We need a downhill bend for our fibre raceway, the open yellow channel that carries patch cords over racks in data centres. Installers have no good way to take a level run down at 45 degrees. I want a 45 degree down elbow, within 1 degree, that goes between two of our couplers and takes our snap-on cover. Cords already have connectors on, so nobody should have to thread them. They mustn't bend tighter than 30 mm radius or catch on anything. Crews must be able to swap the elbow without tools or unplugging fibre.

With one leg level it can take up 220 mm of the run, and it should weigh under 500 g. Allow for 50 N of cable with less than 1 mm of sag, 0 to 50 °C, and a fitter's thumb shoving 100 N on anything that sticks out. It has to be UL 94 V-0 and pass UL 2024 with the raceway. We'll sell about 10,000 a year. We're a plastics moulding shop with a small mill; our mould slides only travel square to the opening direction.

The joint is fixed. The channel is 240 mm wide at the floor, 98 mm from floor to wall tops and 118 mm high overall. Each coupler has four T-keys, 30 mm long, and any of them can pull outward with 250 N. One sits outside each wall, centred 26.5 mm below the wall top, with its slot mouth 139 mm from the centreline. Two sit under the floor, 86 mm either side of centre, with their mouths at the bottom of the 118. From the mouth inward a slot is 13 mm wide for 3 mm, 20 wide for 6, 13 wide for 2, then 20 wide for at least 2. The cover will follow your wall tops. At mid-bend it has a tongue each side, 12 mm wide and 2 thick, with an 8 mm hole centred 14 mm below the wall top. The tongue can spring out 3 mm.

**Design reasoning**

**What the cords and the couplers settle**

Connectors are already on the cords, so the top has to be open and the cords are laid in. In a downward bend their weight then pulls them onto the floor, and the floor's own curve becomes their tightest bend. Everything that mates with couplers or cover must sit outside the channel, where no jacket can reach it.

The loads are 50 N of cable on the floor, 250 N outward on any one key, and 100 N from a thumb on any projecting edge. The last is likely to be hard on the rails, because the slots need thin lips and webs.

**The crest and the legs**

I give the floor a 32 mm radius on the cable side, just over the fibre's limit. A gentler 100 mm crest is tempting, but the wall tops then swing out on a 198 mm radius and, with the same legs, the elbow takes up 198 × sin 45° + 58 × 1.707 = 239 mm of the run. That is over the 220 allowed. With 32 mm it takes 130 × sin 45° + 58 × 1.707 = 191 mm.

The straight legs are 58 mm. They could grow to 75 mm before the length limit stops them. They have to hold the floor slots, which are 40 mm long at the tips and 48 mm at the root, so 10 mm of plain leg remains before the curve begins.

Each end of the floor is eased down by 0.5 mm over the last 1.5 mm, and the walls are eased out by as much, so a small step at the joint doesn't present the elbow's edge to a cord. With only the floor eased, a cord lying against a wall would still meet the full step. The floor runs into the walls through a 12 mm radius.

**One piece, and why it is moulded**

I look first at bending an extruded channel. Round the 45 degrees the floor is 25 mm long and the wall tops are 102 mm, so the tops would have to stretch to four times the floor's length. Mitring and welding two lengths avoids that but leaves a sharp crest, which is exactly where the cords bear. At 10,000 a year a single-cavity injection mould is justified, and it gives the curve, the walls and the cover catches in one shot.

The material is rigid flame-retardant PVC, yellow right through. It can be had as a V-0 compound, and it stays rigid at 50 °C.

The floor and walls are 3.3 mm thick, and the walls thin to about 2.6 mm at the top. At 5 mm, floor and walls alone would come to about 340 cm³, and with flanges and rails the piece would weigh about 530 g. At 2 mm the plastic would have to flow 220 mm from crest to wall top, or 110 wall thicknesses. At 3.3 mm that is 67.

**Making slots on two sloping legs**

The mould opens along the bisector of the bend, so both legs slope 22.5 degrees and both ends are treated alike. The walls lean out 2 degrees to release the core. Their eased ends look slightly downward, as the end faces do, and the same half of the mould forms them. The inner ends of the rails slope to lie along the pull, with 3 degrees of draft.

The eight T-slots are the difficulty. A slide drawn along each leg would form them completely, but our slides run only square to the opening direction. Turning the mould so that one leg lies square would free that end only; the other would then be 45 degrees off. So I mould the rails with just their 13 mm mouths, using two plain side slides for the wall slots, and cut the grooves afterwards with a T-slot cutter in four short set-ups.

This has a price. Before grooving, the rails are about 6 mm thick against a 3.3 mm wall. I estimate the cycle at about 80 s, most of it cooling, and there may be faint sink lines opposite the rails. At 10,000 pieces that is some 220 press hours a year, which one cavity can supply. Whether the small mill keeps up isn't shown: each minute that a piece spends on it comes to 167 hours a year, so the four set-ups have to be timed before release. The milled grooves have square corners and no draft, so the keys run in parallel tracks.

The open channel twists easily under a cutter. It needs soft jaws cut to its shape, and a backing block behind the wall when the side slots are cut.

**The rails**

A flange runs the full length outside each wall, 14 mm below its top, with a lip turned down at the outer edge. At each end it doubles as the upper half of the side slot, and a short rail below it, 33 mm along its lower edge, makes the other half. Under the floor, two pairs of rails at each end do the same job. Both kinds are longer than the 30 mm keys. Four low ribs, 2.5 mm high, link the floor rails round the inside of the bend.

The webs are 2.5 mm and the outer lips 3 mm. With 250 N on one key, each lip takes 125 N. Acting at the middle of the 3.5 mm overhang, that bends a 30 mm length of web to 125 × 3 / (30 × 2.5² / 6) = 12 MPa, plus about 2 MPa of direct pull. The slot sides flare at 15 degrees over the first 3 mm to lead the keys in.

**The cover catch**

The tongue's hole is centred level with the top of the flange, so the flange needs an opening there. I cut a window at the crown, 14.5 mm long and 10 mm from wall to lip. It leaves 1.25 mm at each side of the tongue, and the flange's lip stays whole as a bridge outside it. In the window a domed pip stands on the wall, 7 mm across and 2 mm proud. It fits the 8 mm hole, and its height is within the tongue's 3 mm of spring. The dome lets the tongue ride on and off. The mould can reach the pip through the window, so it needs no slide of its own.

**Gate and finishing**

The sprue enters under the middle of the crest, so both halves fill alike and the scar faces away from the cords. It lands on a 10 mm pad, 2 mm high. A 16 mm ball mill takes off the stub and leaves an 8 mm dimple about 1 mm deep, which stays within the pad.

The order in the shop is: mould, clip the sprue, cool on a fixture, mill the stub and grooves, deburr, and try in a coupler gauge. There are no bought parts. On site, the crew pushes a coupler onto the level run, slides one leg home, adds the second coupler and the sloping channel, lays in the cords and snaps on the cover.

**Check against the brief**

- Turn, 45 degrees within 1: drawn at 45. Warping after moulding is to be tested.
- Bend radius, 30 mm or more: met, 32 mm.
- No threading: met. The top is open.
- Nothing to catch on: to be tested at the joints with real couplers. The eased ends of floor and walls hide a step of up to 0.5 mm, but nothing in the brief says how closely the channels line up. Rails, ribs and scar are outside.
- Length, 220 mm: met, 191 mm.
- Mass, under 500 g: met, about 270 cm³ × 1.4 g/cm³ = 380 g.
- Sag under 1 mm at 50 N: to be tested, but likely to hold. Seen across its width, the floor is a shallow V 24.5 mm deep, with a second moment of 461 × 24.5² / 12 = 23,000 mm⁴. As a simple beam it sags 5 × 50 × 240³ / (384 × 2,500 × 23,000) = 0.16 mm. Creep over years at 50 °C and knocks at 0 °C are to be tested too.
- Key pull, 250 N: missed at the side slots if the coupler lets the wall spread. The webs see about 14 MPa by the sum above, and more in the flare, where they thin to 1.7 mm. But the wall's foot would see 250 × 60 / (150 × 3.3² / 6) = 55 MPa even with its whole length sharing, against a yield of about 45 MPa at room temperature. Nothing in the brief says that the coupler holds the wall, and the floor beside the foot is bent as hard. Before release the elbow needs outside ribs down each wall and across under the floor, clear of the couplers and within the 120 g to spare. The model doesn't have these ribs yet. Their number, depth and places have to be worked out together with the flange: ribs right across the floor have room only round the bend, because the floor slots are in the way nearer the ends, and the flange must carry the keys' pull to them. How far the coupler does hold the wall is to be tested, and so are warm, long-held pulls. At the floor slots the verdict is open: how the floor carries the pull near its free ends has to be worked out with the ribs. The grooves' square corners raise the stress in all the webs, and need rounding as far as the keys allow.
- Thumb, 100 N: likely missed at the rails' corners. Spread along the whole rail, it gives 100 × 16.7 / (48 × 2.8² / 6) = 27 MPa at a floor rail's root and 100 × 13 / (33 × 2.7² / 6) = 32 MPa at a side rail's. A push on one corner is worse, and the rails are most exposed before the couplers are on. Spreading at 45 degrees, it reaches only 16.7 mm of a floor rail's root and gives 77 MPa, above yield. The rails need thicker webs or outside gussets, clear of the couplers. The model has neither yet. The flange's edge has to be worked out likewise, and all of them tested.
- Coupler and cover: the sizes match those given. The fit is to be tested with real ones, especially the milled slots.
- Swap without tools or unplugging: the shape allows it, but it is to be tested with real couplers and plugged-in cords. The end faces are farther apart at the top than at the bottom, so once the cover is off, the cords are out and the couplers are slid back, the elbow lifts out like a keystone.
- UL 94 V-0 and UL 2024: the compound is bought to V-0, and must be rated so at 1.7 mm, the thinnest web. UL 2024 is to be tested with the raceway.

design.py (build123d, millimetres) builds the pieces and their assembly, and ends with product, the parts list, where each made piece names the folder of its shop programs. Its other words: bodies: what moves as one, the first standing still; order: each copy with the way it comes from, and how far; stands: false if it is held, hung or bolted down; mounted: what a wall, door or bench holds; part_of: the larger machine; carries: the load of its use; yearly: how many are made in a year; spec: the ratings, loads, sizes and flows of such a product; tools: tool points with their payload.

FILE: design.py
import math

from build123d import *


# Channel. The origin lies on the axis of the bend; every _R is a distance from that axis.
BEND = 45
LEG = 58                            # straight length at each end
WIDTH = 240                         # between the walls, at the floor
WALL = 3.3                          # floor and walls
FLOOR_R = 32                        # cable side: over the 30 mm that fibre may be bent to
TOP_R = 130
BLEND = 12                          # floor into wall
LEAN = 2                            # the walls open outward
EDGE = 1                            # round on wall tops and flanges, and at the roots of rails
EASE_H, EASE_L = 0.5, 1.5           # floor and walls are eased at each end, so that a cord meets no edge at a joint
DRAFT, CORE_DRAFT, SHUT_DRAFT = 1, 0.6, 3

# Flanges, with the window and pip that hold a cover's tongue
FLANGE_R = 116
WINDOW_L = 14.5
PIP_D, PIP_H = 7, 2                 # a low dome, so that a tongue rides on and off

# T-slots for the maker's own coupler: at each end, one on each wall and two under the floor. One key fits all eight.
END_H = 118                         # the coupler's height from the wall tops to the tips of the floor rails
SLOT_W, MOUTH_W = 20, 13
WEB_T, LIP_T = 2.5, 3
KEY_H, INNER_LIP_T = 6, 2           # the key's track, and the second lip behind it
LEAD_L, LEAD_ANGLE = 3, 15          # the slot's sides flare at the end face
SIDE_PAIR_H = 13                    # how far flange and side rail stand off the wall
SIDE_RAIL_L, RAIL_CORNER = 33, 3    # along its lower edge, and the round at its inner end
FLOOR_PAIR_X = 86
FLOOR_RAIL_L = 40                   # at its tip
RIB_H = 2.5                         # ribs that link the floor rails round the bend

# The sprue's pad, under the crest; its gate leaves only a blush on the cable side
PAD_D, PAD_H = 10, 2
DIMPLE_D, BALL_D = 8, 16            # left by the ball mill that takes the sprue off

PAIR_W = SLOT_W + 2 * WEB_T
UNDER_R = FLOOR_R - WALL
TIP_R = TOP_R - END_H
FLOOR_PAIR_H = UNDER_R - TIP_R
FLANGE_UNDER_R = FLANGE_R - WEB_T
SLOT_R = FLANGE_R - PAIR_W / 2
RAIL_R = FLANGE_R - PAIR_W
BALL_Z = UNDER_R - PAD_H - math.sqrt(BALL_D ** 2 - DIMPLE_D ** 2) / 2
END = Plane.XZ.rotated((BEND / 2, 0, 0)).offset(LEG)                # near end face: x across, y from the axis
SIDE = Plane(END.origin, x_dir=-END.z_dir, z_dir=(1, 0, 0))         # near leg from the side: x in from its end, y from the axis


def tan(degrees):
    return math.tan(math.radians(degrees))


def wall_x(r, out=0):
    """Half the width at r, that far out from the wall's cable side."""
    return WIDTH / 2 + (r - FLOOR_R) * tan(LEAN) + out


def lip_x(r):
    """Half the width at r to the inner face of the flange's lip."""
    return wall_x(FLANGE_R, WALL + SIDE_PAIR_H - LIP_T) + (FLANGE_R - r) * tan(CORE_DRAFT)


def edge_x(r):
    """The same to the outer faces of flange and side rail."""
    return wall_x(FLANGE_R, WALL + SIDE_PAIR_H) - (FLANGE_R - r) * tan(CORE_DRAFT)


ROOT_X = wall_x(FLANGE_R, WALL)                                     # the flat bottom of a side slot
SIDE_REACH = SIDE_RAIL_L + PAIR_W * tan(BEND / 2 + SHUT_DRAFT)      # how far in from the end face the slots run
FLOOR_REACH = FLOOR_RAIL_L + FLOOR_PAIR_H * tan(BEND / 2 + SHUT_DRAFT)


def outline(*points):
    """A flat face through these corners."""
    return Face(Wire.make_polygon(points))


def nearest(sketch, *points):
    return [sketch.vertices().sort_by_distance((*point, 0))[0] for point in points]


def behind_lip(low, high):
    """Section of the room between the wall and the flange's lip."""
    return outline((wall_x(low, WALL), low), (lip_x(low), low), (lip_x(high), high), (wall_x(high, WALL), high))


def side_mouth(depth=2 * SIDE_PAIR_H):
    """Section of the opening between flange and side rail."""
    half = MOUTH_W / 2
    wide = half + depth * tan(CORE_DRAFT)
    return Pos(ROOT_X, SLOT_R) * outline((0, -half), (depth, -wide), (depth, wide), (0, half))


def floor_pair(gap, depth):
    """Section of two ribs or rails under the floor, with this gap between their roots."""
    root = PAIR_W / 2 + FLOOR_PAIR_H * tan(DRAFT)
    with BuildSketch() as pair:
        Polygon((gap / 2, 0), (gap / 2 + depth * tan(CORE_DRAFT), -depth), (root - depth * tan(DRAFT), -depth), (root, 0), align=None)
        mirror(about=Plane.YZ)
    return Pos(FLOOR_PAIR_X, UNDER_R) * pair.sketch


def run(leg=LEG):
    """The line that the section follows: leg, arc, leg."""
    with BuildLine(Plane.YZ) as path:
        arc = CenterArc((0, 0), FLOOR_R, 90 + BEND / 2, -BEND)
        Line(arc @ 0 - (arc % 0) * leg, arc @ 0)
        Line(arc @ 1, arc @ 1 + (arc % 1) * leg)
    return path.wire()


def section():
    """Floor, walls, lipped flanges and ribs."""
    inside, outside = (wall_x(FLOOR_R), FLOOR_R), (wall_x(UNDER_R, WALL), UNDER_R)
    top = [(ROOT_X - (TOP_R - FLANGE_R) * tan(DRAFT), TOP_R), (wall_x(TOP_R), TOP_R)]
    flange_edge = (edge_x(FLANGE_R), FLANGE_R)
    rib_roots = [(FLOOR_PAIR_X + side * PAIR_W / 2, UNDER_R) for side in (-1, 1)]
    with BuildSketch() as profile:
        Polygon((0, UNDER_R), outside, (ROOT_X, FLANGE_R), *top, inside, (0, FLOOR_R), align=None)
        Polygon((lip_x(SLOT_R), SLOT_R), (edge_x(SLOT_R), SLOT_R), flange_edge, (lip_x(FLANGE_R), FLANGE_R), align=None)
        add([behind_lip(FLANGE_UNDER_R, FLANGE_R), floor_pair(SLOT_W, RIB_H)])
        add(side_mouth(), mode=Mode.SUBTRACT)
        for corners, radius in (([inside], BLEND), ([outside], BLEND + WALL), ([flange_edge, *top, *rib_roots], EDGE)):
            fillet(nearest(profile, *corners), radius)
        mirror(about=Plane.YZ)
    return profile.sketch


def along_leg(across, length, r):
    """A section drawn along the near leg, this long at r. Its inner end rises along the bisector of the bend, with draft."""
    start, stop = (length + (level - r) * tan(BEND / 2 + SHUT_DRAFT) for level in (TIP_R, TOP_R))
    with BuildPart() as part:
        extrude(END * across, amount=-LEG)
        with BuildSketch(SIDE):
            Polygon((-LEG, TIP_R), (start, TIP_R), (stop, TOP_R), (-LEG, TOP_R), align=None)
        extrude(amount=2 * WIDTH, mode=Mode.INTERSECT)
    return part.part


def side_rail():
    """The near right side rail and the flange's pad over it, before they are grooved."""
    root_r = RAIL_R - SIDE_PAIR_H * tan(DRAFT)
    root, foot_r = (wall_x(root_r, WALL), root_r), root_r - WEB_T
    with BuildSketch() as profile:
        Polygon((wall_x(foot_r), foot_r), (wall_x(foot_r, WALL), foot_r), root, (edge_x(RAIL_R), RAIL_R),
                (edge_x(FLANGE_UNDER_R), FLANGE_UNDER_R), (wall_x(FLANGE_UNDER_R), FLANGE_UNDER_R), align=None)
        add(side_mouth(), mode=Mode.SUBTRACT)
        fillet(nearest(profile, root), EDGE)
    with BuildPart() as rail:
        add(along_leg(profile.sketch, SIDE_RAIL_L, RAIL_R))
        corner = SIDE.from_local_coords((SIDE_RAIL_L + WEB_T, RAIL_R + WEB_T, edge_x(RAIL_R)))
        fillet(rail.edges().sort_by_distance(corner)[0], RAIL_CORNER)
    return rail.part


def slot_side(length):
    """One side of a slot, as (in from the end face, off its middle)."""
    return [(0, SLOT_W / 2 + LEAD_L * tan(LEAD_ANGLE)), (LEAD_L, SLOT_W / 2), (length, SLOT_W / 2)]


def tracks(height):
    """The two grooves of rails this high, as heights over the slot's bottom: the key's, and the one behind the second lip."""
    under_lip = height - LIP_T
    return (under_lip - KEY_H, under_lip), (0, under_lip - KEY_H - INNER_LIP_T)


def grooves(bottom, height, length):
    """Both grooves of the slot with this bottom plane."""
    side = slot_side(length)
    with BuildPart() as room:
        for low, high in tracks(height):
            with BuildSketch(bottom.offset(low)):
                Polygon(*[(s, -off) for s, off in side], *reversed(side), align=None)
            extrude(amount=high - low)
    return room.part


def four(part):
    """A feature of one corner, at all four."""
    both_ends = [part, part.mirror(Plane.XZ)]
    return both_ends + [each.mirror(Plane.YZ) for each in both_ends]


def moulding():
    """The elbow as it leaves the mould."""
    with BuildPart() as elbow:
        sweep(END * section(), run())
        add(four(side_rail()))
        add(four(along_leg(floor_pair(MOUTH_W, FLOOR_PAIR_H), FLOOR_RAIL_L, TIP_R)))

        # At the crown of each flange, a window from wall to lip, and in it a domed pip
        with BuildPart(mode=Mode.SUBTRACT):
            with BuildSketch(END.offset(-LEG)):
                add(behind_lip(FLANGE_UNDER_R - EDGE, FLANGE_R + EDGE))
                mirror(about=Plane.YZ)
            revolve(axis=-Axis.X, revolution_arc=BEND)
            Box(2 * WIDTH, WINDOW_L, 2 * TOP_R, mode=Mode.INTERSECT)
        dome_r = (PIP_D ** 2 / 4 + PIP_H ** 2) / (2 * PIP_H)
        with Locations((0, 0, FLANGE_R)), PolarLocations(ROOT_X + PIP_H - dome_r, 2):
            Sphere(dome_r, arc_size1=15, rotation=(0, 90, 0), align=None)

        # The eased ends of floor and walls: half the channel's opening, set down and out at the end face, slants back into place
        with BuildPart(mode=Mode.SUBTRACT):
            with BuildSketch(END) as opening:
                low, high = FLOOR_R - EASE_H, TOP_R + BLEND
                corner = (wall_x(FLOOR_R, EASE_H), low)
                Polygon((-BLEND, low), corner, (wall_x(high + EASE_H, EASE_H), high), (-BLEND, high), align=None)
                fillet(nearest(opening, corner), BLEND)
            extrude(amount=2 * EASE_L, dir=SIDE.x_dir * EASE_L + (SIDE.y_dir - SIDE.z_dir) * EASE_H)
            mirror(about=Plane.YZ)
            mirror(about=Plane.XZ)

        # The sprue's pad
        with BuildSketch(Plane.XY.offset(UNDER_R - PAD_H)):
            Circle(PAD_D / 2)
        extrude(amount=PAD_H + WALL / 2, taper=-DRAFT)
    return elbow.part


def make_elbow():
    side_bottom = Plane(END.from_local_coords((ROOT_X, SLOT_R)), x_dir=SIDE.x_dir, z_dir=SIDE.z_dir)
    floor_bottom = Plane(END.from_local_coords((FLOOR_PAIR_X, UNDER_R)), x_dir=SIDE.x_dir, z_dir=-SIDE.y_dir)
    with BuildPart() as elbow:
        add(moulding())

        # The shop's slides can't follow the sloping legs, so the slots' grooves are milled and have no draft
        add(four(grooves(side_bottom, SIDE_PAIR_H, SIDE_REACH)), mode=Mode.SUBTRACT)
        add(four(grooves(floor_bottom, FLOOR_PAIR_H, FLOOR_REACH)), mode=Mode.SUBTRACT)
        with Locations((0, 0, BALL_Z)):
            Sphere(BALL_D / 2, rotation=(90, 0, 0), mode=Mode.SUBTRACT)
    return elbow.part


if __name__ == "__main__":
    elbow = make_elbow()
    lift = -END.from_local_coords((0, TIP_R, 0)).Z
    assembly = Compound(children=[
        Location((0, 0, lift)) * elbow,  # Elbow-1
    ])

product = {
    "name": "45 degree down elbow for a 240 mm fibre raceway",
    "yearly": 10000,
    "part_of": "fibre raceway",
    "pieces": {"Elbow": {"folder": "elbow", "material": "PVC", "finish": "#fdc513 plastic"}},     # the grade is rigid flame-retardant PVC, UL 94 V-0
    "stands": False, "mounted": ["Elbow-1"],            # in service two couplers, which are sold apart, hold it by its ends and slots only
    "bodies": {"elbow": ["Elbow-1"]},
    "order": [{"put": ["Elbow-1"]}],
    "carries": [{"on": ["Elbow-1"], "newtons": 50}],    # a full channel of patch cords
    "spec": {"size": [277, None, None], "grams": 358,   # the coupler faces follow no public standard
             "swap": {"pull": [0, 0, 1], "grip": "Elbow-1", "tools": False}},       # the couplers are released and slid back first
}
